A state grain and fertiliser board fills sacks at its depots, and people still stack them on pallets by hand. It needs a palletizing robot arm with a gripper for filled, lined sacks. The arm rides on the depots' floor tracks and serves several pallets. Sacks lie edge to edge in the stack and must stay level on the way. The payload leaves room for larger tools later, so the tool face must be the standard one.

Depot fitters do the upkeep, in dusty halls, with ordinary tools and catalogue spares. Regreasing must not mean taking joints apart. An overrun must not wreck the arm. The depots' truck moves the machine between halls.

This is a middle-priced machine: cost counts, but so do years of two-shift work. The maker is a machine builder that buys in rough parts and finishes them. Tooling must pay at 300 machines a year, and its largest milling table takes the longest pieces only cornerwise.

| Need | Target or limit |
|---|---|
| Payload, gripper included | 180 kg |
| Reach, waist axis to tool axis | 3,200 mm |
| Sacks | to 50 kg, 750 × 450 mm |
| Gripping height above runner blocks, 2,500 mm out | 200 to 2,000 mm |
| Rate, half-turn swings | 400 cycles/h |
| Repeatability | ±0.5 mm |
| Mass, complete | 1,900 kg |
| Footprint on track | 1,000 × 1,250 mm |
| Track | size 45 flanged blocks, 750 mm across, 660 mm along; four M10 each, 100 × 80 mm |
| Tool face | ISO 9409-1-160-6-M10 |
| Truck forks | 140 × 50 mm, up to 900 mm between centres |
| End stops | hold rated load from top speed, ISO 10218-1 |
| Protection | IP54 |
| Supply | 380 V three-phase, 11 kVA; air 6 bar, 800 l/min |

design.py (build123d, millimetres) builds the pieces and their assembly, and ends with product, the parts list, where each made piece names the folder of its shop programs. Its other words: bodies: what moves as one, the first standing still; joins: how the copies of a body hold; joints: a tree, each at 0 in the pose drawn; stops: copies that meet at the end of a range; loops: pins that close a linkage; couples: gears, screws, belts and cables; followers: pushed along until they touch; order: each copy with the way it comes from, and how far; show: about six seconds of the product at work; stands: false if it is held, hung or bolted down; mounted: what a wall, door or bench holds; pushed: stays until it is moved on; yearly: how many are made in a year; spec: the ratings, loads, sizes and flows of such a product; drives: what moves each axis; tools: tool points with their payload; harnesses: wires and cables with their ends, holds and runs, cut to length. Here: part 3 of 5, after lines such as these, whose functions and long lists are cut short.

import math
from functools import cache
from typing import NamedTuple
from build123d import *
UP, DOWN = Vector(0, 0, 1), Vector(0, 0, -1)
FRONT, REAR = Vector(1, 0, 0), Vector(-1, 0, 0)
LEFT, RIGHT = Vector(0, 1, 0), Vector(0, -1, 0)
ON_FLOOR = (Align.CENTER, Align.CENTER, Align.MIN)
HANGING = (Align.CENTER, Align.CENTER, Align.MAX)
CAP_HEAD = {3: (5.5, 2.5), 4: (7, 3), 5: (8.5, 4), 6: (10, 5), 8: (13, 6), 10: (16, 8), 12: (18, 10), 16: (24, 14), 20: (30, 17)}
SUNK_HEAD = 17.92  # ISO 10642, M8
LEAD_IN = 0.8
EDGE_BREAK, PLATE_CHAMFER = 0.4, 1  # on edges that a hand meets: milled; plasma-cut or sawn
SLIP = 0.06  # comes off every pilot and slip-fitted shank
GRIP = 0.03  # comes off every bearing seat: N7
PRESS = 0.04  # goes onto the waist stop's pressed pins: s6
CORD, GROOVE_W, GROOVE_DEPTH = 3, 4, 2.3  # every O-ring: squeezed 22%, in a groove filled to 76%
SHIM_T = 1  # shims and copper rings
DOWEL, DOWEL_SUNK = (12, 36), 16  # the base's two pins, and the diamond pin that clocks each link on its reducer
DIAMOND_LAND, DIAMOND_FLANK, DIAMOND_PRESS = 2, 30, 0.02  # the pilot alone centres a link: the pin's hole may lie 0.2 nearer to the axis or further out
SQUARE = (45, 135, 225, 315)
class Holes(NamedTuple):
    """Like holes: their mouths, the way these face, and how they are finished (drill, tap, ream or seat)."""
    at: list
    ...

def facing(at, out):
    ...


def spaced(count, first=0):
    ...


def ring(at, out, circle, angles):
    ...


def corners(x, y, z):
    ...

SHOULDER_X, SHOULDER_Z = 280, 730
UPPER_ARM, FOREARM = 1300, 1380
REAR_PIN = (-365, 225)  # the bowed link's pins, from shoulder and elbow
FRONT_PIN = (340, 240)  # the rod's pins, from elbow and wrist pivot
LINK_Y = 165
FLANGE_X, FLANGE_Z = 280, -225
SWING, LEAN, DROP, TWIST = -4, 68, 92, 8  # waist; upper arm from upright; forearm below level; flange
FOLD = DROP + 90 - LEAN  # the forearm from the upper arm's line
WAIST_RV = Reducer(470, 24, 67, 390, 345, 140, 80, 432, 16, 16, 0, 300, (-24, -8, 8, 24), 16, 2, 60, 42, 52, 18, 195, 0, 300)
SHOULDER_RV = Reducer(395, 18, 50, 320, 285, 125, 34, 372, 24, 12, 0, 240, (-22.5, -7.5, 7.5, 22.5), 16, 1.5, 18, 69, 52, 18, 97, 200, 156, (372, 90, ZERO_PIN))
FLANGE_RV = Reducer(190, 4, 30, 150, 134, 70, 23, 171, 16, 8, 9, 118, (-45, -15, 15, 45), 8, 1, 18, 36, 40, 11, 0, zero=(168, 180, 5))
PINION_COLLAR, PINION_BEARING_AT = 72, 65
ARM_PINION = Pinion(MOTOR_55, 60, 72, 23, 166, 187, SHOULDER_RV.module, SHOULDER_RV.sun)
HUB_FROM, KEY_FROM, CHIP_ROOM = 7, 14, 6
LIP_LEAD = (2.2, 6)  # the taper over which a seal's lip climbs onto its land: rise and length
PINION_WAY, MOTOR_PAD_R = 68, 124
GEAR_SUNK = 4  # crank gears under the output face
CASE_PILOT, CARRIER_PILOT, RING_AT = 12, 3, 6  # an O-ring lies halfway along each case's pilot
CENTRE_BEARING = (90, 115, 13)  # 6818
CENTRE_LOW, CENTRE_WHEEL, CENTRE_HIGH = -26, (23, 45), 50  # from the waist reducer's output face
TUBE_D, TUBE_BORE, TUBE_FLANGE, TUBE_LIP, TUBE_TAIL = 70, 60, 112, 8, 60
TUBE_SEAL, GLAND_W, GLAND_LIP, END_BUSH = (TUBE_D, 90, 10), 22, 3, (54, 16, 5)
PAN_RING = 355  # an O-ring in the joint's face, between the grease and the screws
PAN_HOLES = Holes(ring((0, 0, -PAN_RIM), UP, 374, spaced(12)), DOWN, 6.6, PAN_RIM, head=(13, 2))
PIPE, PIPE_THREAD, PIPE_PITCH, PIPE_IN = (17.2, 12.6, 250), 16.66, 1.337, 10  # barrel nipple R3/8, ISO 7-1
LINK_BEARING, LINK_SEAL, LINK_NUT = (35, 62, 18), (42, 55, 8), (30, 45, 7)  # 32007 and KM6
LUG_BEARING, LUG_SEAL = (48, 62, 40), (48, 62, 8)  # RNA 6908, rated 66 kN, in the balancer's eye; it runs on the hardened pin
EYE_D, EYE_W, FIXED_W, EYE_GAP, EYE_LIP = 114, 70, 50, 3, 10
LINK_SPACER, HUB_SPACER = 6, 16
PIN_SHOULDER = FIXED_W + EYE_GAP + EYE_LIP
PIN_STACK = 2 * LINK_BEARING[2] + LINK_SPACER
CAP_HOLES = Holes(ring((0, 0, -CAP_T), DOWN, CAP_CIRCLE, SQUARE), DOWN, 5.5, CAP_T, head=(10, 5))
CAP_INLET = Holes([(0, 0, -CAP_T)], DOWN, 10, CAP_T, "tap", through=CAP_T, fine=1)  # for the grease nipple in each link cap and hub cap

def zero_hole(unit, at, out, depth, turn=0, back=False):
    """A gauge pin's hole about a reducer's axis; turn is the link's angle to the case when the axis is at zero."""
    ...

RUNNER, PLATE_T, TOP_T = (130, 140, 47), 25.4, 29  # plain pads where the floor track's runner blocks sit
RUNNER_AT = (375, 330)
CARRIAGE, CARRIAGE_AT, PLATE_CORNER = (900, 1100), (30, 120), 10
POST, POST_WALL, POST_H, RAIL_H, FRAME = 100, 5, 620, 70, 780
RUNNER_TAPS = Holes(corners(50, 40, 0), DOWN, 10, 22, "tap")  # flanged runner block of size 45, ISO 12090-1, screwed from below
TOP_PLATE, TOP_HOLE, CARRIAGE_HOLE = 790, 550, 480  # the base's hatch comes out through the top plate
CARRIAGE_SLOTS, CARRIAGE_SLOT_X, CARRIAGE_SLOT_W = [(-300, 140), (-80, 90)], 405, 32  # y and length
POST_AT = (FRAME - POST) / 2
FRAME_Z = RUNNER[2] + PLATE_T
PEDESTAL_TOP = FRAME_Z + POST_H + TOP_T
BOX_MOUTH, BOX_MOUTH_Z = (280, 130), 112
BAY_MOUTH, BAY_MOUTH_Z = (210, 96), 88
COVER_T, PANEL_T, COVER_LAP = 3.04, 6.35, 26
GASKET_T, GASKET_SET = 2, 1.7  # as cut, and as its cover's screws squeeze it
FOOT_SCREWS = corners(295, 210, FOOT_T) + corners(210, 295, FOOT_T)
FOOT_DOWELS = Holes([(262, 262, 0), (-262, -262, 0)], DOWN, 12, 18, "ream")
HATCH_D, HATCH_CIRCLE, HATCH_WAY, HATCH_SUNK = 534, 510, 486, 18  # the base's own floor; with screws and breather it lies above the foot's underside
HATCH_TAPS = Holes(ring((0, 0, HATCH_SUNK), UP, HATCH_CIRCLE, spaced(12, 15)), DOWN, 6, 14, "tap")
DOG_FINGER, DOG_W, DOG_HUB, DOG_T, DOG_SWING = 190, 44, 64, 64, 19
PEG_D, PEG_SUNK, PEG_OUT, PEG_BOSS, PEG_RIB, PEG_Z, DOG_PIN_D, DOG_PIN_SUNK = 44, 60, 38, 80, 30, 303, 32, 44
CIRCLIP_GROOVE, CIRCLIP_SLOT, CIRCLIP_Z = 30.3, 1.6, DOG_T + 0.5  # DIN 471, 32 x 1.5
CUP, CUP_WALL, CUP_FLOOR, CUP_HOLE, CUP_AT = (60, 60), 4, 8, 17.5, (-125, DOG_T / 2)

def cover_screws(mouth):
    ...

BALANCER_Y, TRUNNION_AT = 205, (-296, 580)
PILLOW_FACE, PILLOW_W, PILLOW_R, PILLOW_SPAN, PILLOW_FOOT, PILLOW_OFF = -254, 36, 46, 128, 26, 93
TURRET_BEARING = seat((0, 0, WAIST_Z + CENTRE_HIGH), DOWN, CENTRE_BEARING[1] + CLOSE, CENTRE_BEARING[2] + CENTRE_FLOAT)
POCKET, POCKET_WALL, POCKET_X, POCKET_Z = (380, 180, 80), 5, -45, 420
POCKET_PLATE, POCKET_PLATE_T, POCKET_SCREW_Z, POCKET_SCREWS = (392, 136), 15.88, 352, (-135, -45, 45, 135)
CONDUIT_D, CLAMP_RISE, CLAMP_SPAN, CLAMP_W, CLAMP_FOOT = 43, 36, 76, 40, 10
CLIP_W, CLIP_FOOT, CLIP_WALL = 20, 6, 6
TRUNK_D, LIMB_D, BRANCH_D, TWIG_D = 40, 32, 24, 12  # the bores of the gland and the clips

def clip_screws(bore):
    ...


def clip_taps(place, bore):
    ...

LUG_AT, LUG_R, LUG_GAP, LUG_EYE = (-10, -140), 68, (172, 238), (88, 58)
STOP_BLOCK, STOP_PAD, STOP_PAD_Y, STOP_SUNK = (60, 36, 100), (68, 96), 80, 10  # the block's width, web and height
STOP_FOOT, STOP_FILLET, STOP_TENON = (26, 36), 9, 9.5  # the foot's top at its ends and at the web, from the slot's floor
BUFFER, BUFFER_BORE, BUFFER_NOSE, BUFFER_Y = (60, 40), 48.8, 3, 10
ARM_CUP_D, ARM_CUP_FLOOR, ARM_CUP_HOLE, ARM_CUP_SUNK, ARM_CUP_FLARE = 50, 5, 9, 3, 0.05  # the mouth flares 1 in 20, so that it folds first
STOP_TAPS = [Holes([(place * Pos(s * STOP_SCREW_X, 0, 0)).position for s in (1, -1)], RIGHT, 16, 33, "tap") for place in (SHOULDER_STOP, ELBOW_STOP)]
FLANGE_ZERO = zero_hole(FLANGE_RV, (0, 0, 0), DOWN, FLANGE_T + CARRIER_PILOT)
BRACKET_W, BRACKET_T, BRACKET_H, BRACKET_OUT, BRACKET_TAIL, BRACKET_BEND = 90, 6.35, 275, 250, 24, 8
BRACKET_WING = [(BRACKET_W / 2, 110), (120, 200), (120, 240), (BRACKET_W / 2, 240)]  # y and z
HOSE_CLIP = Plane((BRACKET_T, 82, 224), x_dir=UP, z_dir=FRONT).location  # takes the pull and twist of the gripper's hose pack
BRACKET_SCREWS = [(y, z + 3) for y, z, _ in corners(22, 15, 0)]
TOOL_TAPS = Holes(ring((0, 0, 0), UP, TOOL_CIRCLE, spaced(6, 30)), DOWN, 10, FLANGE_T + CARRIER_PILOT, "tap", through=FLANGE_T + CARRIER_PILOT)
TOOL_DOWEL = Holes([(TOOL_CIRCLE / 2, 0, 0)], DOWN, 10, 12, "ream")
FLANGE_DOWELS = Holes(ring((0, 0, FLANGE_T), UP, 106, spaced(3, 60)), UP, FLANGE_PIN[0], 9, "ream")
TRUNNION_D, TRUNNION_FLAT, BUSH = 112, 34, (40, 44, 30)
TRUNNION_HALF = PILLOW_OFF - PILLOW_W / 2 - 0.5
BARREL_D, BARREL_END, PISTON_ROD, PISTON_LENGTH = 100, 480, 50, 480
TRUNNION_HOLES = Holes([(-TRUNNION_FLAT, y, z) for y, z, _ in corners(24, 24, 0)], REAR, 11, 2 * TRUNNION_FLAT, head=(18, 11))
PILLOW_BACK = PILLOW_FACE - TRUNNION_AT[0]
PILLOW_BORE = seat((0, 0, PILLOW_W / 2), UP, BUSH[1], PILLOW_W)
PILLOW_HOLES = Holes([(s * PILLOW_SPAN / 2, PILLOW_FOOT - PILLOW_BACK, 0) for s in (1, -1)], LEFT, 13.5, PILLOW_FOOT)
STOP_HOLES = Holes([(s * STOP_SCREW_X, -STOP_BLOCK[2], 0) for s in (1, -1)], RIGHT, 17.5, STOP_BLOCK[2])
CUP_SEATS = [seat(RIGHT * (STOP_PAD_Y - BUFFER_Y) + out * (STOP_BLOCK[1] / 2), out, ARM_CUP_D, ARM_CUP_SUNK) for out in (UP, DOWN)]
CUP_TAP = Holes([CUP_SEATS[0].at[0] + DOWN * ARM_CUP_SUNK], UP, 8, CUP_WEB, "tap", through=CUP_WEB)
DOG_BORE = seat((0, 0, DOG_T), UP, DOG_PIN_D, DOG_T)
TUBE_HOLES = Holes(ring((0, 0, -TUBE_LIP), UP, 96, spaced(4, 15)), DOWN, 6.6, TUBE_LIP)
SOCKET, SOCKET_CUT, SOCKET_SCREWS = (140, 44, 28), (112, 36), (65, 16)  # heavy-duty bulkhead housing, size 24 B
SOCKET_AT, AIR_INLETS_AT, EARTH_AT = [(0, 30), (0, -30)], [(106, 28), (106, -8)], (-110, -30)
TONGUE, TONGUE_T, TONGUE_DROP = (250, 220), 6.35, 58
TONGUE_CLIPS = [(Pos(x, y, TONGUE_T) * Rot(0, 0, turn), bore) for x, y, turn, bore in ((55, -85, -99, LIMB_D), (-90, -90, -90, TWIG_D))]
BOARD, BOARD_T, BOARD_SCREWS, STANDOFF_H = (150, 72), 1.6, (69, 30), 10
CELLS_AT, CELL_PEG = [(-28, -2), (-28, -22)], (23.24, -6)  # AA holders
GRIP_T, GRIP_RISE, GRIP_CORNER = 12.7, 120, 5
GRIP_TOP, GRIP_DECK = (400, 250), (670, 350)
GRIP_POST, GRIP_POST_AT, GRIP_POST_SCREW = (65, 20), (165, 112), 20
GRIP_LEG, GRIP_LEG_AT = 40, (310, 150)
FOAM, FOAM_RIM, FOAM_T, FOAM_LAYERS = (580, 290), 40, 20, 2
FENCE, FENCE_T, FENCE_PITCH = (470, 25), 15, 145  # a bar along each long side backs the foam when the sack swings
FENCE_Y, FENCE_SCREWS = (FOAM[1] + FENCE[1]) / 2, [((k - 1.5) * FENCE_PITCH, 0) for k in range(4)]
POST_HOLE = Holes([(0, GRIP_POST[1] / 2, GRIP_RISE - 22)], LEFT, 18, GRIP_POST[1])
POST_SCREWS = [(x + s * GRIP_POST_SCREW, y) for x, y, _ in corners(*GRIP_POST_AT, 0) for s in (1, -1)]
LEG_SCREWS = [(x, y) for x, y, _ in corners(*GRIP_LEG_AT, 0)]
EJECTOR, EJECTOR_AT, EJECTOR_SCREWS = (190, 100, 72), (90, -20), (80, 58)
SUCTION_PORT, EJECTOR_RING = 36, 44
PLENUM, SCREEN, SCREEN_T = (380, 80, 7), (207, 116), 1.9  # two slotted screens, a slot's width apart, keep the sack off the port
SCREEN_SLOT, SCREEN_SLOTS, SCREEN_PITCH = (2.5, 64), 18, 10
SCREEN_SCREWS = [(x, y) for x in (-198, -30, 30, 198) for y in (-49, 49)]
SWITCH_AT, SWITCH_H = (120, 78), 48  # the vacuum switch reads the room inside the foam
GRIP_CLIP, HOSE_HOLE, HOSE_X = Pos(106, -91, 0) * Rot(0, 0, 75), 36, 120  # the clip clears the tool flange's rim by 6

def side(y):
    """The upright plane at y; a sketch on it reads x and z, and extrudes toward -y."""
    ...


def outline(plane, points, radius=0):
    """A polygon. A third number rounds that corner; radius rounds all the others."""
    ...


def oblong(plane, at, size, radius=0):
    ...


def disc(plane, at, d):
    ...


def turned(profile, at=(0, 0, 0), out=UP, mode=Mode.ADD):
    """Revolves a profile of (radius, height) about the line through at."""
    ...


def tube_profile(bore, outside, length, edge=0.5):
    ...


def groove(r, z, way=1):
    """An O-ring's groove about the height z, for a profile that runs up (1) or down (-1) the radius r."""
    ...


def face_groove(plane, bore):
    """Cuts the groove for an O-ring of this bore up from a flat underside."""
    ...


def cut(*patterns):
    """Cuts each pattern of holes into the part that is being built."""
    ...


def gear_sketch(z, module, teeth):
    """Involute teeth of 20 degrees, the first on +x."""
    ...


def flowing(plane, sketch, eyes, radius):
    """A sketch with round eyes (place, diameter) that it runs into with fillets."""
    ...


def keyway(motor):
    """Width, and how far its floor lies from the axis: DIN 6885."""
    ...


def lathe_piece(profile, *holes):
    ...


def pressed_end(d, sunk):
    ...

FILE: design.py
def dog_pin_profile():
    r, floor, over = (DOG_PIN_D - SLIP) / 2, CIRCLIP_GROOVE / 2, CIRCLIP_Z + CIRCLIP_SLOT
    return pressed_end(DOG_PIN_D, DOG_PIN_SUNK) + [((DOG_PIN_D + PRESS) / 2, -5), (r, -3), (r, CIRCLIP_Z), (floor, CIRCLIP_Z), (floor, over), (r, over), (r, over + 3), (r - 1, over + 4), (0, over + 4)]


def make_dog_pin():
    return lathe_piece(dog_pin_profile())


def crush_cup_profile():
    r, bore, length = CUP[0] / 2, CUP[0] / 2 - CUP_WALL, CUP[1]
    return [(CUP_HOLE / 2, 0), (r - 0.5, 0), (r, 0.5), (r, length - 0.5), (r - 0.5, length), (bore + 0.5, length), (bore, length - 0.5), (bore, CUP_FLOOR), (CUP_HOLE / 2, CUP_FLOOR)]


def make_crush_cup():
    return lathe_piece(crush_cup_profile())


def arm_cup_profile(cup):
    r, bore = (ARM_CUP_D - SLIP) / 2, ARM_CUP_D / 2 - cup.wall
    return [(ARM_CUP_HOLE / 2, 0), (r - 0.5, 0), (r, 0.5), (r, cup.length - 0.3), (r - 0.3, cup.length), (bore + cup.mouth * ARM_CUP_FLARE, cup.length), (bore, cup.length - cup.mouth),
            (bore, ARM_CUP_FLOOR), (ARM_CUP_HOLE / 2, ARM_CUP_FLOOR)]


def make_arm_cup(cup):
    return lathe_piece(arm_cup_profile(cup))


def trunnion_profile():
    r, journal, a, b = TRUNNION_D / 2, (BUSH[0] - SLIP) / 2, TRUNNION_HALF, PILLOW_OFF + PILLOW_W / 2
    return [(0, -b), (journal - 1, -b), (journal, 2 - b), (journal, -a), (r - 4, -a), (r, 4 - a), (r, a - 4), (r - 4, a), (journal, a), (journal, b - 2), (journal - 1, b), (0, b)]


def make_trunnion():
    with BuildPart() as trunnion:
        turned(trunnion_profile())
        Box(2 * TRUNNION_FLAT, 2 * TRUNNION_D, 4 * PILLOW_OFF, mode=Mode.INTERSECT)
        cut(TRUNNION_HOLES)
    return trunnion.part


# ================================================================ milled pieces
def pillow_sketch():
    end, back, step = PILLOW_SPAN / 2 + 16, -PILLOW_BACK, PILLOW_FOOT - PILLOW_BACK
    half = [(end, back), (end, step, 4), (PILLOW_R - 2, step, 9), (PILLOW_R - 10, PILLOW_R, 34)]
    return outline(Plane.XY.offset(-PILLOW_W / 2), half + [(-p[0], *p[1:]) for p in half[::-1]])


def make_pillow_block():
    with BuildPart() as block:
        extrude(pillow_sketch(), PILLOW_W)
        cut(PILLOW_BORE, PILLOW_HOLES)
    return block.part


def stop_sketch():
    """The block's web and foot, before its tenon is cut."""
    web, end = STOP_BLOCK[1] / 2, STOP_PAD[1] / 2
    half = [(STOP_TENON - STOP_SUNK, end), (-STOP_FOOT[0], end, 3), (-STOP_FOOT[1], web, STOP_FILLET), (-STOP_BLOCK[2], web, 2)]
    return outline(Plane.YZ.offset(-STOP_BLOCK[0] / 2), half + [(y, -z, *r) for y, z, *r in half[::-1]])


def make_stop_block():
    """Of quenched and tempered steel. Its foot is screwed down on both lips of the pad, and its tenon stays clear of the slot's floor."""
    width, sole = STOP_BLOCK[0], side(-STOP_SUNK)
    with BuildPart() as block:
        extrude(stop_sketch(), width)
        extrude(oblong(sole, (0, 0), STOP_PAD) - oblong(sole, (0, 0), (STOP_PAD[0], width)), -STOP_TENON, mode=Mode.SUBTRACT)
        chamfer(block.edges().group_by(Axis.Y)[-1], LEAD_IN)
        cut(STOP_HOLES, *CUP_SEATS, CUP_TAP)
    return block.part


def dog_sketch():
    return flowing(Plane.XY, oblong(Plane.XY, (-DOG_FINGER / 2, 0), (DOG_FINGER, DOG_W), 8), [((0, 0), DOG_HUB)], 10)


def make_stop_dog():
    with BuildPart() as dog:
        extrude(dog_sketch(), DOG_T)
        cut(DOG_BORE)
    return dog.part


def through(points, thickness, d, kind="drill"):
    return Holes([(x, y, thickness) for x, y, *_ in points], UP, d, thickness, kind, through=thickness)


def plate(size, thickness, radius, *holes, edge=0):
    with BuildPart() as sheet:
        extrude(oblong(Plane.XY, (0, 0), size, radius), thickness)
        if edge:
            chamfer(sheet.edges().filter_by(Plane.XY), edge)
        cut(*holes)
    return sheet.part


EJECTOR_TAPS = through([(EJECTOR_AT[0] + x, EJECTOR_AT[1] + y) for x, y, _ in corners(*EJECTOR_SCREWS, 0)], GRIP_T, 6, "tap")
GRIP_TOP_HOLES = [through(TOOL_TAPS.at, GRIP_T, 11), through(TOOL_DOWEL.at, GRIP_T, 10, "ream"), through(POST_SCREWS, GRIP_T, 9),
                  through(FLANGE_ZERO.at, GRIP_T, 9), through([(HOSE_X, 15)], GRIP_T, HOSE_HOLE), through(clip_taps(GRIP_CLIP, LIMB_D).at, GRIP_T, 5, "tap")]
GRIP_DECK_HOLES = [through(POST_SCREWS + LEG_SCREWS, GRIP_T, 9), through([(HOSE_X, EJECTOR_AT[1] + 2), SWITCH_AT], GRIP_T, HOSE_HOLE)]
SCREEN_TAPS, SWITCH_TAP = through(SCREEN_SCREWS, GRIP_T, 4, "tap"), through([SWITCH_AT], GRIP_T, 10, "tap")._replace(fine=1)
FENCE_TAPS, FENCE_HOLES = through(FENCE_SCREWS, FENCE_T, 6, "tap"), through([(x, s * FENCE_Y) for s in (1, -1) for x, _ in FENCE_SCREWS], GRIP_T, 6.6)
SUCTION_HOLES = [through(LEG_SCREWS, GRIP_T, 9), through([EJECTOR_AT], GRIP_T, SUCTION_PORT), EJECTOR_TAPS, SCREEN_TAPS, SWITCH_TAP, FENCE_HOLES]


def make_gripper_top():
    return plate(GRIP_TOP, GRIP_T, GRIP_CORNER, *GRIP_TOP_HOLES, edge=EDGE_BREAK)


def make_gripper_deck():
    return plate(GRIP_DECK, GRIP_T, GRIP_CORNER, *GRIP_DECK_HOLES, edge=EDGE_BREAK)


def make_suction_plate():
    with BuildPart() as sheet:
        add(plate(GRIP_DECK, GRIP_T, GRIP_CORNER, *SUCTION_HOLES, edge=EDGE_BREAK))
        extrude(oblong(Plane.XY, (0, 0), PLENUM[:2], 8), PLENUM[2], mode=Mode.SUBTRACT)
    return sheet.part


def end_taps(places):
    return [Holes([(x, 0, z) for x in places], out, 8, 20, "tap") for z, out in ((0, DOWN), (GRIP_RISE, UP))]


POST_TAPS, LEG_TAPS = end_taps((GRIP_POST_SCREW, -GRIP_POST_SCREW)), end_taps((0,))


def make_gripper_post():
    return plate(GRIP_POST, GRIP_RISE, 0, *POST_TAPS, POST_HOLE)


def make_foam_fence():
    return plate(FENCE, FENCE_T, 0, FENCE_TAPS)


def make_gripper_leg():
    return plate((GRIP_LEG, GRIP_LEG), GRIP_RISE, 0, *LEG_TAPS)


# ================================================================ sheet and sawn pieces
def make_foam_seal():
    with BuildPart() as foam:
        extrude(oblong(Plane.XY, (0, 0), FOAM, 2 * FOAM_RIM), FOAM_T)
        extrude(oblong(Plane.XY, (0, 0), [s - 2 * FOAM_RIM for s in FOAM], FOAM_RIM), FOAM_T, mode=Mode.SUBTRACT)
    return foam.part


def make_suction_screen():
    with BuildPart() as screen:
        with BuildSketch():
            with Locations(((SCREEN[0] + SCREEN_SLOT[0]) / 2, 0)):
                RectangleRounded(*SCREEN, 8)
            with Locations([((k + 1) * SCREEN_PITCH, 0) for k in range(SCREEN_SLOTS)]):
                SlotOverall(*SCREEN_SLOT[::-1], rotation=90, mode=Mode.SUBTRACT)
        extrude(amount=SCREEN_T)
        cut(through([(x, y) for x, y in SCREEN_SCREWS if x > 0], SCREEN_T, 4.5))
    return screen.part


def cover_blank(mouth, thickness):
    extrude(oblong(Plane.XY, (0, 0), [s + 2 * COVER_LAP for s in mouth], 10), thickness)
    cut(through(cover_screws(mouth), thickness, 6.6))


SOCKET_TAPS = through([(x + u, y + v) for x, y in SOCKET_AT for u, v, _ in corners(*SOCKET_SCREWS, 0)], PANEL_T, 4, "tap")
EARTH_TAP = through([EARTH_AT], PANEL_T, 6, "tap")
AIR_TAP = through(AIR_INLETS_AT, PANEL_T, 16, "tap")._replace(fine=1)
STANDOFF_TAPS = through(corners(*BOARD_SCREWS, 0), COVER_T, 3, "tap")


def make_connector_plate():
    with BuildPart() as cover:
        cover_blank(BOX_MOUTH, PANEL_T)
        for at in SOCKET_AT:
            extrude(oblong(Plane.XY, at, SOCKET_CUT, 3), PANEL_T, mode=Mode.SUBTRACT)
        cut(SOCKET_TAPS, EARTH_TAP, AIR_TAP)
    return cover.part


def make_battery_cover():
    with BuildPart() as cover:
        cover_blank(BAY_MOUTH, COVER_T)
        cut(STANDOFF_TAPS)
    return cover.part


def gasket(mouth):
    with BuildPart() as sheet:
        cover_blank(mouth, GASKET_T)
        extrude(oblong(Plane.XY, (0, 0), mouth, 12), GASKET_T, mode=Mode.SUBTRACT)
    return sheet.part


def make_connector_gasket():
    return gasket(BOX_MOUTH)


def make_battery_gasket():
    return gasket(BAY_MOUTH)


BREATHER_TAP = through([(0, 0)], COVER_T, 10, "tap")._replace(fine=1)


def hatch(thickness, *holes):
    with BuildPart() as sheet:
        extrude(disc(Plane.XY, (0, 0), HATCH_D), thickness)
        cut(through(HATCH_TAPS.at, thickness, 6.6), *holes)
    return sheet.part


def make_floor_hatch():
    return hatch(COVER_T, BREATHER_TAP)


def make_hatch_gasket():
    return hatch(GASKET_T, through([(0, 0)], GASKET_T, HATCH_WAY))


TONGUE_TAPS = through([at for place, bore in TONGUE_CLIPS for at in clip_taps(place, bore).at], TONGUE_T, 5, "tap")


def make_harness_tongue():
    return plate(TONGUE, TONGUE_T, 2, TONGUE_TAPS)


VALVE, VALVE_X, VALVE_SCREWS = (100, 84, 26), 140, (43, 33)
VALVE_TAPS = Holes([(VALVE_X + x, y, z) for x, y, z in corners(*VALVE_SCREWS, BRACKET_H)], UP, 4, BRACKET_T, "tap", through=BRACKET_T)
BRACKET_HOLES = Holes([(BRACKET_T, y, z) for y, z in BRACKET_SCREWS], FRONT, 9, BRACKET_T)
TIE_HOLE = Holes([(BRACKET_OUT - 12, 0, BRACKET_H)], UP, 9, BRACKET_T)
VALVE_WINDOW = (86, 32)  # the terminal's outlets point down through the shelf

HOSE_CLIP_TAPS = clip_taps(HOSE_CLIP, LIMB_D)._replace(depth=BRACKET_T, through=BRACKET_T)


def make_valve_bracket():
    with BuildPart() as bracket:
        under = BRACKET_H - BRACKET_T
        section = [(0, -BRACKET_TAIL), (BRACKET_T, -BRACKET_TAIL), (BRACKET_T, under, BRACKET_BEND), (BRACKET_OUT, under), (BRACKET_OUT, BRACKET_H), (0, BRACKET_H, BRACKET_BEND + BRACKET_T)]
        extrude(outline(Plane.XZ, section), BRACKET_W / 2, both=True)
        extrude(outline(Plane.YZ, BRACKET_WING), BRACKET_T)
        extrude(oblong(Plane.XY.offset(under), (VALVE_X, 0), VALVE_WINDOW, 99), BRACKET_T, mode=Mode.SUBTRACT)
        cut(BRACKET_HOLES, VALVE_TAPS, TIE_HOLE, HOSE_CLIP_TAPS)
    return bracket.part


TOP_TAPS = through(FOOT_SCREWS, TOP_T, 20, "tap")
TOP_DOWELS = Holes([(x, y, TOP_T) for x, y, _ in FOOT_DOWELS.at], UP, DOWEL[0], 19, "ream")  # blind, so that the pins are caught under the base
POCKET_HOLES = through([(x, POCKET_SCREW_Z - POCKET_Z + 22) for x in POCKET_SCREWS], POCKET_PLATE_T, 13.5)


def top_plate_sketch():
    with BuildSketch() as flat:
        RectangleRounded(TOP_PLATE, TOP_PLATE, PLATE_CORNER)
        Circle(TOP_HOLE / 2, mode=Mode.SUBTRACT)
    return flat.sketch


def make_top_plate():
    with BuildPart() as top:
        extrude(top_plate_sketch(), TOP_T)
        chamfer(top.edges().filter_by(Plane.XY), PLATE_CHAMFER)
        cut(TOP_TAPS, TOP_DOWELS)
    return top.part


def carriage_sketch():
    with BuildSketch() as flat:
        RectangleRounded(*CARRIAGE, PLATE_CORNER)
        with Locations(-Vector(CARRIAGE_AT)):
            Circle(CARRIAGE_HOLE / 2, mode=Mode.SUBTRACT)
        for y, length in CARRIAGE_SLOTS:
            with Locations((CARRIAGE_SLOT_X, y)):
                SlotOverall(length, CARRIAGE_SLOT_W, rotation=90, mode=Mode.SUBTRACT)
    return flat.sketch


def make_carriage_plate():
    with BuildPart() as carriage:
        extrude(carriage_sketch(), PLATE_T)
        chamfer(carriage.edges().filter_by(Plane.XY), PLATE_CHAMFER)
    return carriage.part


def make_pocket_plate():
    return plate(POCKET_PLATE, POCKET_PLATE_T, 6, POCKET_HOLES)


def box_tube(size, wall, length):
    with BuildPart() as tube:
        extrude(oblong(Plane.YZ, (0, 0), size, 2 * wall), length / 2, both=True)
        extrude(oblong(Plane.YZ, (0, 0), [s - 2 * wall for s in size], wall), length / 2, both=True, mode=Mode.SUBTRACT)
    return tube.part


def make_pedestal_post():
    return box_tube((POST, POST), POST_WALL, POST_H)


def make_pedestal_rail():
    return box_tube((POST, RAIL_H), POST_WALL, FRAME - 2 * POST)


def make_fork_pocket():
    with BuildPart() as pocket:
        add(box_tube(POCKET[1:], POCKET_WALL, POCKET[0]))
        chamfer(pocket.edges().filter_by(Plane.YZ), PLATE_CHAMFER)
    return pocket.part


def make_runner_pad():
    return plate(RUNNER[:2], RUNNER[2], 0, RUNNER_TAPS)


# ================================================================ bought: reducers and motors
def crank_sizes(unit):
    """Radius of a crank's journals, and the depths between which its two eccentrics lie."""
    return unit.module * unit.planet / 6, GEAR_SUNK + unit.gear_width + unit.length / 5, unit.length * 0.8


def cycloid_bore(unit):
    """The radius to which pins and cycloid discs, which are drawn with the case, reach in."""
    return unit.carrier / 2 - 5 if unit is WAIST_RV else unit.crank_circle / 2 + crank_sizes(unit)[0] + 5


def case_ring(unit):
    """The depth of the O-ring that seals a case in its housing's pilot."""
    return unit.flange_to + RING_AT


PAN_TAPS = Holes([(at.X, at.Y, -WAIST_RV.length) for at in PAN_HOLES.at], DOWN, 6, 14, "tap")


def reducer_case(unit):
    r, (_, a, b) = unit.carrier / 2 + 0.02, crank_sizes(unit)
    body, lip = (unit.body - SLIP) / 2, min(unit.flange_from, 6)
    collar = [(body, -lip), (body, -unit.flange_from)] if lip < unit.flange_from else []
    sealed = [] if unit is WAIST_RV else groove(body, -case_ring(unit), -1)
    with BuildPart() as case:
        turned([(r, -lip), *collar, (unit.flange / 2 - 1, -unit.flange_from), (unit.flange / 2, -unit.flange_from - 1), (unit.flange / 2, -unit.flange_to), (body, -unit.flange_to), *sealed,
                (body, 1 - unit.length), (body - 1, -unit.length), (r, -unit.length), (r, -b), (cycloid_bore(unit), -b), (cycloid_bore(unit), -a), (r, -a)])
        head = (CAP_HEAD[unit.case_screw][0] + 2, unit.case_sunk) if unit.case_sunk else (0, 0)
        cut(Holes(ring((0, 0, -unit.flange_from), UP, unit.case_circle, unit.case_angles), UP, 1.1 * unit.case_screw, unit.flange_to - unit.flange_from, head=head))
        if unit is WAIST_RV:
            face_groove(Plane.XY.offset(-unit.length), PAN_RING)
            cut(PAN_TAPS)
        else:
            cut(zero_hole(unit, (0, 0, 0), UP, unit.flange_to)._replace(d=unit.zero[2] + 2))
    return case.part


def carrier_taps(unit):
    if unit is WAIST_RV:
        return Holes([(at.X, at.Y, -unit.length) for at in TUBE_HOLES.at], DOWN, 6, 14, "tap")
    return Holes(ring((0, 0, 0), UP, unit.out_circle, unit.out_angles), UP, unit.out_screw, 2 * unit.out_screw, "tap")


def reducer_carrier(unit):
    r, (journal, a, b), pocket = (unit.carrier - SLIP) / 2, crank_sizes(unit), GEAR_SUNK + unit.gear_width + 2
    bore, sun, neck = unit.bore / 2, unit.module * (unit.sun + 2) / 2 + 2, cycloid_bore(unit) - 0.5
    if unit is WAIST_RV:
        floor = CENTRE_LOW - CENTRE_BEARING[2]
        inside = [(bore, -unit.length), (bore, floor - 2), (53, floor - 2), (53, floor), (TURRET_BEARING.d / 2, floor), (TURRET_BEARING.d / 2, CENTRE_LOW), (sun, CENTRE_LOW), (sun, 0)]
    elif unit is SHOULDER_RV:
        inside = [(PINION_WAY / 2, -unit.length), (PINION_WAY / 2, 12 - unit.length), (bore, 12 - unit.length), (bore, 0)]
    else:
        inside = [(bore, -unit.length), (bore, 0)]
    with BuildPart() as carrier:
        turned([(r - 0.5, 0), (r, -0.5), (r, 0.05 - a), (neck, 0.05 - a), (neck, -b - 0.05), (r, -b - 0.05), (r, -unit.length), *inside])
        wheel, fit = unit.module * (unit.planet + 2) / 2 + 1, journal + 0.03
        for at in ring((0, 0, 0), UP, unit.crank_circle, spaced(3, unit.clocked)):
            turned([(0, 0), (wheel, 0), (wheel, -pocket), (fit, -pocket), (fit, 0.05 - a), (fit + 5, 0.05 - a), (fit + 5, -b - 0.05), (fit, -b - 0.05), (fit, 3 - unit.length), (0, 3 - unit.length)], at, mode=Mode.SUBTRACT)
        if unit.spigot:
            turned(tube_profile(unit.spigot - 14, unit.spigot - SLIP, CARRIER_PILOT + 1), (0, 0, -1))
        cut(carrier_taps(unit))
        if unit is WAIST_RV:
            cut(Holes(ring((0, 0, -unit.length), UP, unit.out_circle, unit.out_angles), DOWN, 17.5, unit.length, head=(26, 20)))
        if unit is FLANGE_RV:
            cut(FLANGE_DOWELS._replace(at=[(at.X, at.Y, 0) for at in FLANGE_DOWELS.at], depth=14))
        else:
            cut(Holes(unit.dowel((0, 0, 0), UP), UP, DOWEL[0], DOWEL_SUNK))
    return carrier.part


def reducer_crank(unit):
    journal, a, b = crank_sizes(unit)
    with BuildPart() as crank:
        extrude(gear_sketch(-GEAR_SUNK, unit.module, unit.planet), unit.gear_width, dir=DOWN)
        extrude(disc(Plane.XY.offset(-2), (0, 0), 2 * journal), 6 - unit.length)
        for depth, throw in ((a, 1.5), ((a + b) / 2, -1.5)):
            extrude(disc(Plane.XY.offset(-depth), (throw, 0), 2 * journal + 6), (a - b) / 2)
    return crank.part


def motor_section(motor, z, less=0):
    """The square frame, its corners cut back for the fixing screws."""
    a = motor.frame / 2 - less
    b = (motor.circle / 2 - CAP_HEAD[motor.screw][0] / 2 - 2) * math.sqrt(2) - motor.frame / 2 + 12
    notch = motor.circle / 2 / math.sqrt(2) - CAP_HEAD[motor.screw][0] / 2 - 3
    corner = [(a, min(b, notch) - 4, 3), (notch, notch, 9), (min(b, notch) - 4, a, 3)]
    return outline(Plane.XY.offset(z), [(*list(Vector(x, y).rotate(Axis.Z, turn))[:2], r) for turn in spaced(4) for x, y, r in corner])


def motor_sockets(motor):
    """The mouths of the power and the encoder socket."""
    return Vector(motor.frame / 2 + 34, 0, 36 - motor.stator), Vector(0.32 * motor.frame + 22, 0, -motor.stator - motor.brake - motor.encoder / 2)


def motor_stator(motor):
    journal, bore = motor.shaft / 2 + 2.53, 0.27 * motor.frame
    with BuildPart() as stator:
        extrude(oblong(Plane.XY, (0, 0), (motor.frame, motor.frame), 22), -motor.flange)
        extrude(motor_section(motor, 0, 3), -motor.stator)
        for z in (-motor.flange, 18 - motor.stator):
            extrude(motor_section(motor, z), -18)
        with PolarLocations(motor.frame / 2 - 3, 4), Locations(*[(0, k * motor.frame / 7, -motor.stator / 2) for k in (-1, 0, 1)]):
            Box(5, 6, motor.stator - 20)
        turned([(0, 0), ((motor.pilot - SLIP) / 2, 0), ((motor.pilot - SLIP) / 2, 3.5), (motor.pilot / 2 - 0.5, 4), (0, 4)])
        socket = facing(motor_sockets(motor)[0], FRONT)
        extrude(oblong(socket.offset(-22), (0, 0), (motor.socket + 21,) * 2, 5), -16)
        extrude(disc(socket, (0, 0), motor.socket + 3), -22)
        turned([(0, 4), (journal, 4), (journal, -22), (bore, -22), (bore, 22 - motor.stator), (journal, 22 - motor.stator), (journal, -motor.stator), (0, -motor.stator)], mode=Mode.SUBTRACT)
        cut(Holes(ring((0, 0, 0), UP, motor.circle, SQUARE), UP, 1.125 * motor.screw, motor.flange))
    return stator.part


def shaft_tap(motor):
    return Holes([(0, 0, motor.shaft_length)], UP, motor.end_screw, 26, "tap")


def key_sketch(motor, under=0):
    width, height, length = motor.key
    return oblong(Plane.YZ.offset(keyway(motor)[1] - height - 0.3), (0, KEY_FROM + length / 2), (width - under, length), width)


def motor_rotor(motor):
    r, journal, magnets, back = motor.shaft / 2 - 0.01, motor.shaft / 2 + 2.5, 0.27 * motor.frame - 0.8, -motor.stator
    end = back - motor.brake - 12
    with BuildPart() as rotor:
        turned([(0, motor.shaft_length), (r - 1, motor.shaft_length), (r, motor.shaft_length - 1), (r, 3), (journal, 3), (journal, -22.05), (journal + 5, -22.05), (journal + 5, -36), (magnets, -36), (magnets, back + 36),
                (journal + 5, back + 36), (journal + 5, back + 22.05), (journal, back + 22.05), (journal, back - 8), (magnets, back - 8), (magnets, back - 16), (10, back - 16), (10, end), (20, end), (20, end - 2), (0, end - 2)])
        extrude(key_sketch(motor, GRIP), 10, mode=Mode.SUBTRACT)  # keyseat P9
        cut(shaft_tap(motor))
    return rotor.part


def motor_brake(motor):
    with BuildPart() as brake:
        extrude(motor_section(motor, 0, 1), -motor.brake)
        chamfer(brake.edges().group_by(Axis.Z)[0], 2)
        room = 0.27 * motor.frame + 2
        turned([(0, 0), (motor.shaft / 2 + 4, 0), (motor.shaft / 2 + 4, -7.7), (room, -7.7), (room, -16.3), (12, -16.3), (12, -motor.brake), (0, -motor.brake)], mode=Mode.SUBTRACT)
    return brake.part


def motor_encoder(motor):
    r = 0.32 * motor.frame
    with BuildPart() as encoder:
        turned([(24, 0), (r, 0), (r - 2, -motor.encoder, 12), (0, -motor.encoder), (0, -18), (24, -18)])
        extrude(disc(facing((r + 22, 0, -motor.encoder / 2), FRONT), (0, 0), 20), -28)
    return encoder.part


def motor_key(motor):
    with BuildPart() as key:
        extrude(key_sketch(motor), motor.key[1])
    return key.part


# ================================================================ bought: bearings, seals, fasteners and fittings
def taper_cone(size):
    """The inner ring with its rollers; its thick end is at z = 0."""
    r, h, t = size[0] / 2, (size[1] - size[0]) / 2, size[2]
    return lathe_piece([(r + 1, 0), (r + 0.45 * h, 0), (r + 0.8 * h, 0.22 * t), (r + 0.57 * h, 0.86 * t), (r + 0.25 * h, 0.86 * t), (r + 0.25 * h, t), (r + 0.5, t), (r, t - 0.5), (r, 1)])


def taper_cup(size):
    r, h, t = size[0] / 2, (size[1] - size[0]) / 2, size[2]
    return lathe_piece([(r + 0.8 * h + 0.03, 0.22 * t), (r + h, 0.22 * t), (r + h, t - 1), (r + h - 1, t), (r + 0.52 * h + 0.03, t)])


def ball_ring(size, outer):
    a, b, t = size[0] / 2, size[1] / 2, size[2]
    mid, gap = (a + b) / 2 - 1, 0.03 * outer
    race = [(mid + 2 * outer, 0), (mid + 2 * outer, 3 - gap), (mid + 4 + gap, 3 - gap), (mid + 4 + gap, t - 3 + gap), (mid + 2 * outer, t - 3 + gap), (mid + 2 * outer, t)]
    return lathe_piece(race + ([(b - 1, t), (b, t - 1), (b, 1), (b - 1, 0)] if outer else [(a + 1, t), (a, t - 1), (a, 1), (a + 1, 0)]))


def lip_seal(size):
    a, b, t = size[0] / 2 - 0.15, size[1] / 2, size[2]
    return lathe_piece([(a + 1, 0), (b, 0), (b, t), (b - 2, t), (b - 2, 2), (a + 3, 2), (a + 2.5, t - 1), (a + 0.8, t - 1), (a, t - 2), (a, t - 3)])


def lock_nut(size):
    with BuildPart() as nut:
        turned([(size[0] / 2, 0), (size[1] / 2 - 2, 0), (size[1] / 2, 2), (size[1] / 2, size[2]), (size[0] / 2, size[2])])
        with PolarLocations(size[1] / 2, 4):
            Box(4, 5, size[2], align=ON_FLOOR, mode=Mode.SUBTRACT)
    return nut.part


def hexagon(z, across):
    with BuildSketch(Plane.XY.offset(z)) as sketch:
        RegularPolygon(across / 2, 6, major_radius=False)
    return sketch.sketch


def cap_screw(d, length):
    head, key = CAP_HEAD[d]
    with BuildPart() as screw:
        turned([(0, -length), (d / 2 - 0.5, -length), (d / 2, 0.5 - length), (d / 2, 0), (head / 2, 0), (head / 2, 0.9 * d), (head / 2 - 0.1 * d, d), (0, d)])
        extrude(hexagon(d, key), -0.55 * d, mode=Mode.SUBTRACT)
    return screw.part


def make_countersunk_screw():
    with BuildPart() as screw:
        turned([(0, -60), (3.5, -60), (4, -59.5), (4, 4 - SUNK_HEAD / 2), (SUNK_HEAD / 2, 0), (0, 0)])
        extrude(hexagon(0, 5), -3, mode=Mode.SUBTRACT)
    return screw.part


def dowel(d, length):
    return lathe_piece([(0, 0), (d / 2 - 1, 0), (d / 2, 1), (d / 2, length - 1), (d / 2 - 1, length), (0, length)])


def diamond_pin(size, shank, play):
    """Its round shank is pressed in; its head is relieved along x, and bears on two lands."""
    (d, length), land = size, DIAMOND_LAND / 2
    root, head = (d + DIAMOND_PRESS) / 2, (d - play) / 2
    waist = land + head * math.tan(math.radians(DIAMOND_FLANK))
    neck = Plane.XY.offset(shank)
    with BuildPart() as pin:
        turned([(0, 0), (root - 1, 0), (root, 1), (root, shank), (head, shank), (head, length - 2), (head - 1, length), (0, length)])
        diamond = outline(neck, [(land, d / 2), (-land, d / 2), (-waist, 0), (-land, -d / 2), (land, -d / 2), (waist, 0)])
        extrude(disc(neck, (0, 0), 2 * d) - diamond, length, dir=UP, mode=Mode.SUBTRACT)
    return pin.part


def flat_ring(bore, outside):
    with BuildPart() as shim:
        extrude(disc(Plane.XY, (0, 0), outside) - disc(Plane.XY, (0, 0), bore), SHIM_T)
    return shim.part


def o_ring(bore):
    with BuildPart() as cord:
        Torus((bore + CORD) / 2, CORD / 2)
    return cord.part


CIRCLIP_T = 1.5  # ring thickness
CIRCLIP_LUG = 5.2  # height of the lugs, across the ring
CIRCLIP_B = 3.6  # ring's width opposite the gap
CIRCLIP_HOLE = 2.5  # plier holes
CIRCLIP_WIDE = 5.0  # width of a lug, along the ring
CIRCLIP_GAP = 4.7  # gap between the lugs, fitted


def make_circlip():
    inner = CIRCLIP_GROOVE / 2  # it sits on the groove's floor
    across = CIRCLIP_GAP / 2 + CIRCLIP_WIDE / 2  # from the middle to a plier hole
    with BuildPart() as ring:
        with BuildSketch() as flat:
            with Locations((0, 0.2 * CIRCLIP_B)):
                Circle(inner + 0.8 * CIRCLIP_B)  # off centre: the ring thins towards its lugs
            with Locations((-across, -0.6 * inner), (across, -0.6 * inner)):
                Rectangle(CIRCLIP_WIDE, inner + CIRCLIP_LUG, align=(Align.CENTER, Align.MAX))
            Circle(inner + CIRCLIP_LUG, mode=Mode.INTERSECT)
            Circle(inner, mode=Mode.SUBTRACT)
            Rectangle(CIRCLIP_GAP, inner + 2 * CIRCLIP_LUG, align=(Align.CENTER, Align.MAX), mode=Mode.SUBTRACT)
            fillet(flat.vertices(), 0.15 * CIRCLIP_B)
            down = math.sqrt((inner + CIRCLIP_LUG - CIRCLIP_HOLE) ** 2 - across**2)
            with Locations((-across, -down), (across, -down)):
                Circle(CIRCLIP_HOLE / 2, mode=Mode.SUBTRACT)  # for the pliers
        extrude(amount=CIRCLIP_T)
    return ring.part


def make_earth_screw():
    with BuildPart() as screw:
        turned([(0, -6), (3, -6), (3, 0), (5.5, 0), (5.5, 1), (0, 1)])
        extrude(hexagon(1, 10), 4)
    return screw.part


def make_grease_nipple():
    with BuildPart() as nipple:
        turned([(0, -5.5), (5, -5.5), (5, 0), (3, 3), (2.4, 4.4), (2.4, 5.8), (3.25, 6.8), (3.25, 7.9), (1.6, 10.5), (0, 10.5)])
        extrude(hexagon(0, 11), 3)
    return nipple.part


def make_drain_plug():
    with BuildPart() as plug:
        turned([(0, -8), (5, -8), (5, 0), (7, 0), (7, 3), (0, 3)])
        extrude(hexagon(3, 5), -5, mode=Mode.SUBTRACT)
    return plug.part


def make_buffer():
    """It is stretched over its cup, whose rim is z = 0; a hole in its nose lets the air out."""
    r, bore, skirt = BUFFER[0] / 2, BUFFER_BORE / 2, BUFFER_NOSE - BUFFER[1]
    return lathe_piece([(1, 0), (bore, 0), (bore, skirt + 1), (bore + 1, skirt), (r, skirt), (r - 1, BUFFER_NOSE, 4), (1, BUFFER_NOSE)])


def make_breather():
    with BuildPart() as breather:
        turned([(0, -3), (5, -3), (5, 0), (7, 4), (7, 12, 2), (0, 12)])
        extrude(hexagon(0, 16), 4)
    return breather.part


def make_drain_pipe():
    r, bore, length, end, threaded = PIPE[0] / 2, PIPE[1] / 2, PIPE[2], PIPE_THREAD / 2, PIPE_IN + 4
    return lathe_piece([(bore, 0), (end - 1, 0), (end, 1), (end, threaded), (r, threaded + 1), (r, length - threaded - 1), (end, length - threaded), (end, length - 1), (end - 1, length), (bore, length)])


def make_drain_cap():
    with BuildPart() as cap:
        extrude(hexagon(0, 22), PIPE_IN + 8)
        extrude(disc(Plane.XY, (0, 0), PIPE_THREAD), PIPE_IN + 4, mode=Mode.SUBTRACT)
    return cap.part


def make_end_bush():
    r, bore, deep, lip = TUBE_BORE / 2, END_BUSH[0] / 2, END_BUSH[1], END_BUSH[2]
    return lathe_piece([(bore, -lip, lip - 0.5), (r + 3, -lip), (r + 3, 0), (r, 0), (r, deep - 1), (r - 1, deep), (bore, deep - 6)])


def make_cable_gland():
    r, bore = TUBE_BORE / 2, TRUNK_D / 2
    return lathe_piece([(bore, -GLAND_W), (r - 1, -GLAND_W), (r, 2 - GLAND_W), (r, 0), (r + 3, 0), (r + 3, GLAND_LIP), (bore + 2, GLAND_LIP), (bore, 0)])


def make_vacuum_switch():
    with BuildPart() as switch:
        turned([(0, -8), (5, -8), (5, 0), (8, 6), (8, SWITCH_H - 10), (4, SWITCH_H - 8), (4, SWITCH_H), (0, SWITCH_H)])
        extrude(hexagon(0, 17), 8)
    return switch.part


BARREL_TAPS = Holes(corners(24, 24, TRUNNION_FLAT), DOWN, 10, 20, "tap")


def make_balancer_barrel():
    r, gland = BARREL_D / 2, PISTON_ROD / 2 + 0.03
    with BuildPart() as barrel:
        turned([(0, TRUNNION_FLAT), (r - 2, TRUNNION_FLAT), (r - 2, 300), (r + 2, 300), (r + 2, 312), (r, 312), (r, BARREL_END, 6), (gland, BARREL_END), (gland, BARREL_END - 40),
                (32, BARREL_END - 40), (32, 305), (40, 305), (40, 64), (0, 64)])
        cut(BARREL_TAPS)
    return barrel.part


def make_balancer_rod():
    """Its eye is the origin."""
    with BuildPart() as rod:
        turned([(0, -PISTON_LENGTH), (39.97, -PISTON_LENGTH), (39.97, 40 - PISTON_LENGTH), (PISTON_ROD / 2, 40 - PISTON_LENGTH), (PISTON_ROD / 2, 0), (0, 0)])
        extrude(disc(Plane.XZ, (0, 0), LUG_EYE[0]), LUG_EYE[1] / 2, both=True)
        extrude(disc(Plane.XZ, (0, 0), LUG_BEARING[1] - GRIP), 40, both=True, mode=Mode.SUBTRACT)
    return rod.part


def make_conduit_clamp():
    with BuildPart() as clamp:
        extrude(oblong(Plane.XY, (0, 0), (CLAMP_W, CLAMP_SPAN + 16), 4), CLAMP_FOOT)
        outer = CONDUIT_D / 2 + 8
        for x, r, width in ((-CLAMP_W / 2, outer, 12), (-CLAMP_W / 2, outer - 5, CLAMP_W), (CLAMP_W / 2 - 12, outer, 12)):  # two bands round a shell
            extrude(outline(Plane.YZ.offset(x), [(-r, 0), (r, 0), (r, CLAMP_RISE + r, r - 1), (-r, CLAMP_RISE + r, r - 1)]), width)
        extrude(disc(Plane.YZ, (0, CLAMP_RISE), CONDUIT_D), CLAMP_W / 2, both=True, mode=Mode.SUBTRACT)
        cut(through([(0, s * CLAMP_SPAN / 2) for s in (1, -1)], CLAMP_FOOT, 6.6))
    return clamp.part


def cable_clip(bore):
    rise = bore / 2 + CLIP_WALL
    with BuildPart() as clip:
        extrude(oblong(Plane.XY, (0, 0), (CLIP_W, bore + 6 * CLIP_WALL), 4), CLIP_FOOT)
        extrude(outline(Plane.YZ, [(-rise, 0), (rise, 0), (rise, 2 * rise, rise - 1), (-rise, 2 * rise, rise - 1)]), CLIP_W / 2, both=True)
        extrude(disc(Plane.YZ, (0, rise), bore), CLIP_W / 2, both=True, mode=Mode.SUBTRACT)
        cut(through(clip_screws(bore), CLIP_FOOT, 5.5))
    return clip.part


def make_socket():
    with BuildPart() as socket:
        extrude(oblong(Plane.XY, (0, 0), SOCKET[:2], 4), 5)
        extrude(oblong(Plane.XY, (0, 0), (SOCKET_CUT[0] + 6, SOCKET[1] - 2), 5), SOCKET[2])
        extrude(oblong(Plane.XY, (0, 0), [s - 2 for s in SOCKET_CUT], 3), -18)
        extrude(oblong(Plane.XY.offset(SOCKET[2]), (0, 0), [s - 2 for s in SOCKET_CUT], 3), -16, mode=Mode.SUBTRACT)
        with Locations((0, 0, SOCKET[2] - 16)), GridLocations(12, 9, 8, 3):
            Box(2.5, 2.5, 10, align=ON_FLOOR)
        cut(through(corners(*SOCKET_SCREWS, 0), 5, 4.5))
    return socket.part


def make_air_inlet():
    with BuildPart() as inlet:
        turned([(0, -18), (8, -18), (8, 20), (0, 20)])
        extrude(hexagon(0, 19), 6)
        extrude(disc(Plane.XY, (0, 0), 6), 20, both=True, mode=Mode.SUBTRACT)
    return inlet.part


def make_standoff():
    with BuildPart() as standoff:
        extrude(hexagon(0, 5.5), STANDOFF_H)
        Cylinder(1.5, 3, align=HANGING)
        extrude(disc(Plane.XY.offset(STANDOFF_H), (0, 0), 3), -7, mode=Mode.SUBTRACT)
    return standoff.part


def make_battery_board():
    pegs = [(x + s * CELL_PEG[0], y + s * CELL_PEG[1]) for x, y in CELLS_AT for s in (1, -1)]
    return plate(BOARD, BOARD_T, 0, through(corners(*BOARD_SCREWS, 0), BOARD_T, 3.2), through(pegs, BOARD_T, 2.64))


def make_valve_terminal():
    with BuildPart() as valves:
        extrude(oblong(Plane.XY, (0, 0), VALVE[:2], 3), VALVE[2])
        for x in (-16, 16):
            extrude(oblong(Plane.XY.offset(VALVE[2]), (x, -10), (28, 70), 2), 30)
            extrude(oblong(Plane.XY.offset(VALVE[2] + 2), (x, 44), (24, 42), 4), 40)  # solenoid
        for (at, out), d in zip(VALVE_PORTS + VALVE_OUTLETS, (20, 15, 10, 20, 15)):
            extrude(disc(facing(at, out), (0, 0), d), -20)
        cut(through(corners(*VALVE_SCREWS, 0), VALVE[2], 4.5))
    return valves.part


VALVE_PORTS = [((28, 60, 13), LEFT), ((-62, 0, 13), REAR), ((-28, 0, -16), DOWN)]  # air, M12 socket, M8 input
VALVE_OUTLETS = [((x, 0, -20), DOWN) for x in (25, -3)]  # vacuum, blow-off
EJECTOR_PORTS = [((HOSE_X - EJECTOR_AT[0] + x, 0, EJECTOR[2] + 14), UP) for x in (-10, 10)]
REGULATOR_INLETS, REGULATOR_OUTLET = [((-36, y, 50), (REAR + DOWN).normalized()) for y in (33, 47)], ((42, 40, 60), FRONT)  # in by a twin 45 degree fitting


def make_regulator():
    with BuildPart() as regulator:
        extrude(oblong(Plane.XY, (0, 12), (90, 50), 5), 4)
        extrude(oblong(Plane.XY, (0, 36), (50, 50), 5), 86)
        turned([(0, -62), (21, -62, 8), (21, 0), (19, 0), (17, 62, 4), (0, 62)], (0, 36, 60), LEFT)
        turned([(0, 0), (21, 0), (21, 18, 3), (0, 18)], (0, 36, 86))
        for (at, out), d in zip([*REGULATOR_INLETS, REGULATOR_OUTLET], (15, 15, 20)):
            extrude(disc(facing(at, out), (0, 0), d), -28)
        cut(through([(36, 0), (-36, 0)], 4, 6.6))
    return regulator.part


def make_ejector():
    length, width, height = EJECTOR
    with BuildPart() as ejector:
        extrude(oblong(Plane.XY, (0, 0), (length, 2 * EJECTOR_SCREWS[1] + 16), 5), 8)
        extrude(oblong(Plane.XY, (0, 0), (length, width), 5), height)
        turned([(0, 0), (16, 0), (16, 12), (26, 12), (26, 100, 5), (0, 100)], (length / 2, 0, 34), FRONT)  # silencer
        turned([(0, 0), (7, 0), (7, 55), (30, 55), (30, 81, 3), (0, 81)], (30, -width / 2, 48), RIGHT)  # gauge
        for (at, out), d in zip(EJECTOR_PORTS, (20, 15)):
            extrude(disc(facing(at, out), (0, 0), d), -16)
        extrude(disc(Plane.XY, (0, 0), SUCTION_PORT), 30, mode=Mode.SUBTRACT)
        face_groove(Plane.XY, EJECTOR_RING)
        cut(through(corners(*EJECTOR_SCREWS, 0), 8, 6.6))
    return ejector.part


# ================================================================ where each link stands
BASE = Pos(0, 0, PEDESTAL_TOP)
TURRET = BASE * Rot(0, 0, SWING)
SHOULDER = TURRET * Pos(SHOULDER_X, 0, SHOULDER_Z)
ARM = SHOULDER * Rot(0, LEAN - 90, 0)
HEAD = ARM * Pos(UPPER_ARM, 0, 0)
FORE = HEAD * Rot(0, FOLD, 0)
ROCKER = HEAD * Rot(0, 90 - LEAN, 0)
WRIST = FORE * Pos(FOREARM, 0, 0) * Rot(0, -DROP, 0)
TOOL = WRIST * Pos(FLANGE_X, 0, FLANGE_Z) * Rot(0, 0, TWIST)
LINK = SHOULDER * Pos(REAR_PIN[0], LINK_Y, REAR_PIN[1]) * Rot(0, LEAN - 90, 0)
TIE_ROD = ROCKER * Pos(FRONT_PIN[0], LINK_Y, FRONT_PIN[1]) * Rot(0, DROP, 0)


def balancer_span(lean):
    """From the trunnion to the rod's eye."""
    return (Pos(SHOULDER_X - TRUNNION_AT[0], 0, SHOULDER_Z - TRUNNION_AT[1]) * Rot(0, lean - 90, 0) * Pos(LUG_AT[0], 0, LUG_AT[1])).position


SPAN = balancer_span(LEAN)
BALANCER = TURRET * Pos(TRUNNION_AT[0], BALANCER_Y, TRUNNION_AT[1]) * Rot(0, SPAN.get_angle(UP), 0)


def on(frame, at, out, lift=0):
    return frame * facing(at, out).location * Pos(0, 0, lift)


def each(frame, holes, lift=0):
    """A place at each hole: on its counterbore's floor, or lifted by what the screw clamps."""
    return [on(frame, at, holes.out, lift - holes.head[1]) for at in holes.at]


def point(frame, at=(0, 0, 0)):
    return [round(v, 3) for v in (frame * Pos(at)).position]


def way(frame, direction=UP):
    return [round(v, 6) for v in (frame * Pos(direction)).position - frame.position]


def turned_over(place):
    return place * Rot(180, 0, 0)


# ================================================================ order of assembly
# Cap screws are class 12.9 and go in with threadlocker, which also seals their holes, the grease ports and the fittings.
# Each reducer's output face closes a grease room, and gets a bead of flange sealant round its screws.
PLACES, BODIES, JOINS, JOINTS, COUPLES = {}, {"base": []}, [], [], []
BENCHES = [[]]  # the order, and the groups that are being built aside


def place(name, body, *places):
    """Gives a piece further copies on a body; returns their names."""
    have = PLACES.setdefault(name, [])
    names = [f"{name}-{len(have) + k + 1}" for k in range(len(places))]
    have += places
    BODIES.setdefault(body, []).extend(names)
    return names


def step(names, direction, travel):
    BENCHES[-1].append({"put": names, "from": direction, "travel": travel} if BENCHES[-1] else {"put": names})


def fit(name, body, *places, come=UP, travel=150, join=None):
    """Puts copies in, all from the first one's side "come"; returns the first one's name."""
    names = place(name, body, *places)
    step(names, way(places[0], come), travel)
    if join:
        JOINS.extend([copy, other, join[0]] for copy in names for other in join[1:])
    return names[0]


def screws(d, length, body, places):
    return fit(f"Screw M{d}x{length}", body, *places, travel=length + 2 * d + 10)


def bench():
    BENCHES.append([])


def mount(group, direction, travel):
    steps = BENCHES.pop()
    BENCHES[-1].append({"group": group, "steps": steps})
    step(["@" + group], direction, travel)


def hinge(name, on_body, moves, frame, axis=UP, **more):
    JOINTS.append({"name": name, "type": "hinge", "on": on_body, "moves": moves, "at": point(frame), "axis": way(frame, axis), **more})


def fit_ring(sealed, body, at, come, travel):
    fit(f"O-ring {sealed - 5}x{CORD}", body, at, come=come, travel=travel)

def fit_reducer(axis, unit, case_body, case_at, carrier_body, carrier_at, sense=1):
    """Screws a reducer's case down; returns its first crank."""
    name = axis.capitalize()
    names = place(f"{name} reducer case", case_body, case_at) + place(f"{name} reducer carrier", carrier_body, carrier_at)
    for k, angle in enumerate(spaced(3, unit.clocked), 1):
        crank, at = f"{axis} crank {k}", carrier_at * Rot(0, 0, angle) * Pos(unit.crank_circle / 2, 0) * Rot(0, 0, 180 + 180 / unit.planet)
        names += place(f"{name} reducer crank", crank, at)
        hinge(crank, carrier_body, crank, at * Pos(0, 0, -unit.length / 2))
        COUPLES.append({"follows": crank, "drive": axis, "ratio": -sense * unit.pins, "between": [names[-1], names[1] if sense > 0 else names[0]], "unit": True})
    bench()
    step(names, None, 0)
    if unit.dowel_circle:
        at = unit.dowel((0, 0, 0), UP)[0]
        fit("Diamond pin 12x36", carrier_body, carrier_at * Plane(at + DOWN * DOWEL_SUNK, x_dir=at, z_dir=UP).location, travel=40, join=("press", names[1]))
    if unit is not WAIST_RV:
        fit_ring(unit.body, case_body, case_at * Pos(0, 0, -case_ring(unit)), DOWN, unit.length)
    mount(f"{axis} reducer", way(case_at), unit.length + 60)
    heads = [case_at * Pos(at) for at in ring((0, 0, -unit.flange_from - unit.case_sunk), UP, unit.case_circle, unit.case_angles)]
    screws(unit.case_screw, {16: 70, 12: 55, 8: 30}[unit.case_screw], case_body, heads)
    return names[2]


def fit_ball(code, inner_body, outer_body, at, come, travel, shaft):
    inner, outer = place(f"Bearing {code} inner", inner_body, at) + place(f"Bearing {code} outer", outer_body, at)
    step([inner, outer], way(at, come), travel)
    JOINS.append([inner, shaft, "press"])


def fit_motor(axis, motor, size, gear, gear_name, seal, housing, body, at, spin):
    """Presses the seal in, keys the pinion to the motor and screws this on; returns stator, rotor and pinion."""
    rotor = f"{axis} rotor"
    deep = gear.hub_end - LIP_LEAD[1] if gear.bearing else 20
    fit(f"Seal {seal[0]}x{seal[1]}", body, at * Pos(0, 0, deep - seal[2]), come=DOWN, travel=deep + 20, join=("press", housing))
    bench()
    parts = (place(f"Servo {size} stator", body, at) + place(f"Servo {size} rotor", rotor, spin) + place(f"Servo {size} brake", body, at * Pos(0, 0, -motor.stator))
             + place(f"Servo {size} encoder", body, at * Pos(0, 0, -motor.stator - motor.brake)))
    step(parts, None, 0)
    fit(f"Key {motor.key[0]}x{motor.key[1]}", rotor, spin, come=FRONT, travel=20, join=("press", parts[1]))
    if gear.bearing:
        bench()
    wheel = fit(gear_name, rotor, spin, travel=80)
    if gear.bearing:
        fit_ball(6013, rotor, body, spin * Pos(0, 0, PINION_BEARING_AT), UP, 100, wheel)
        mount(f"{axis} pinion", way(spin), 80)
    sunk = spin * Pos(0, 0, gear.end - motor.end_screw - 2)
    fit(f"Sealing ring {motor.end_screw}", rotor, sunk, travel=20)
    screws(motor.end_screw, 130 if gear is ARM_PINION else 90, rotor, [sunk * Pos(0, 0, SHIM_T)])
    mount(f"{axis} motor", way(at, DOWN), gear.end + 80)
    screws(motor.screw, {12: 40, 8: 30}[motor.screw], body, [on(at, p, DOWN) for p in ring((0, 0, -motor.flange), UP, motor.circle, SQUARE)])
    hinge(rotor, body, rotor, at * Pos(0, 0, -motor.stator / 2))
    return parts[0], parts[1], wheel


def sun_couple(axis, unit, pinion_copy, crank):
    COUPLES.append({"follows": f"{axis} rotor", "drive": f"{axis} crank 1", "ratio": -unit.ratio / unit.pins, "between": [pinion_copy, crank]})


def fit_taper(code, cone_body, cup_body, at, come, housing):
    cone, cup = place(f"Bearing {code} cone", cone_body, at) + place(f"Bearing {code} cup", cup_body, at)
    step([cone, cup], way(at, come), 100)
    JOINS.append([cup, housing, "press"])
    return cone


def load_eye(pin, pin_body, eye_body, housing):
    """Seal, two bearings and their spacer go into a link's eye; pin is the place of the pin that will pass them."""
    first = pin * Pos(0, 0, PIN_SHOULDER + LINK_BEARING[2])
    fit("Seal 42x55", eye_body, turned_over(pin * Pos(0, 0, PIN_SHOULDER - 2)), travel=40, join=("press", housing))
    cones = [fit_taper(32007, pin_body, eye_body, turned_over(first), DOWN, housing)]
    fit("Link spacer", pin_body, first, travel=60)
    return cones + [fit_taper(32007, pin_body, eye_body, first * Pos(0, 0, LINK_SPACER), UP, housing)]


def pin_eye(pin, eye, pin_body, eye_body, cones):
    fit("Link pin", pin_body, pin, come=DOWN, travel=135, join=("press", *cones))
    screws(5, 16, pin_body, each(pin, CAP_HOLES))
    fit("Lock nut KM6", pin_body, pin * Pos(0, 0, PIN_SHOULDER + PIN_STACK), travel=40)
    fit("Shim 50x62", eye_body, eye * Pos(0, 0, PIN_SHOULDER + PIN_STACK), travel=40)
    cap = turned_over(eye * Pos(0, 0, FIXED_W + EYE_GAP + EYE_W))
    fit("Link cap", eye_body, cap, come=DOWN, travel=40)
    screws(5, 16, eye_body, each(cap, CAP_HOLES))
    fit_port("Grease nipple", eye_body, cap, CAP_INLET)


def fit_port(name, body, frame, port):
    fit(name, body, *each(frame, port), travel=15)


def fit_clamp(body, at):
    clamp = fit("Conduit clamp", body, at, travel=40)
    screws(6, 20, body, [at * Pos(0, s * CLAMP_SPAN / 2, CLAMP_FOOT) for s in (1, -1)])
    return {"by": clamp, "at": point(at, (0, 0, CLAMP_RISE)), "along": way(at, FRONT)}


def fit_clip(body, at, bore, screw=16):
    clip = fit(f"Cable clip {bore}", body, at, travel=30)
    screws(5, screw, body, [at * Pos(hole) * Pos(0, 0, CLIP_FOOT) for hole in clip_screws(bore)])
    return {"by": clip, "at": point(at, (0, 0, bore / 2 + CLIP_WALL)), "along": way(at, FRONT)}


# pedestal: MIG fillet welds
CARRIAGE_COPY = fit("Carriage plate", "base", Pos(*CARRIAGE_AT, RUNNER[2]))
fit("Runner pad", "base", *[Pos(x + CARRIAGE_AT[0], y) for x, y, _ in corners(*RUNNER_AT, 0)], come=DOWN, join=("weld", CARRIAGE_COPY))
fit("Pedestal post", "base", *[Rot(0, 0, a) * Pos(POST_AT, POST_AT, FRAME_Z + POST_H / 2) * Rot(0, -90, 0) for a in spaced(4)], come=FRONT, join=("weld", CARRIAGE_COPY))
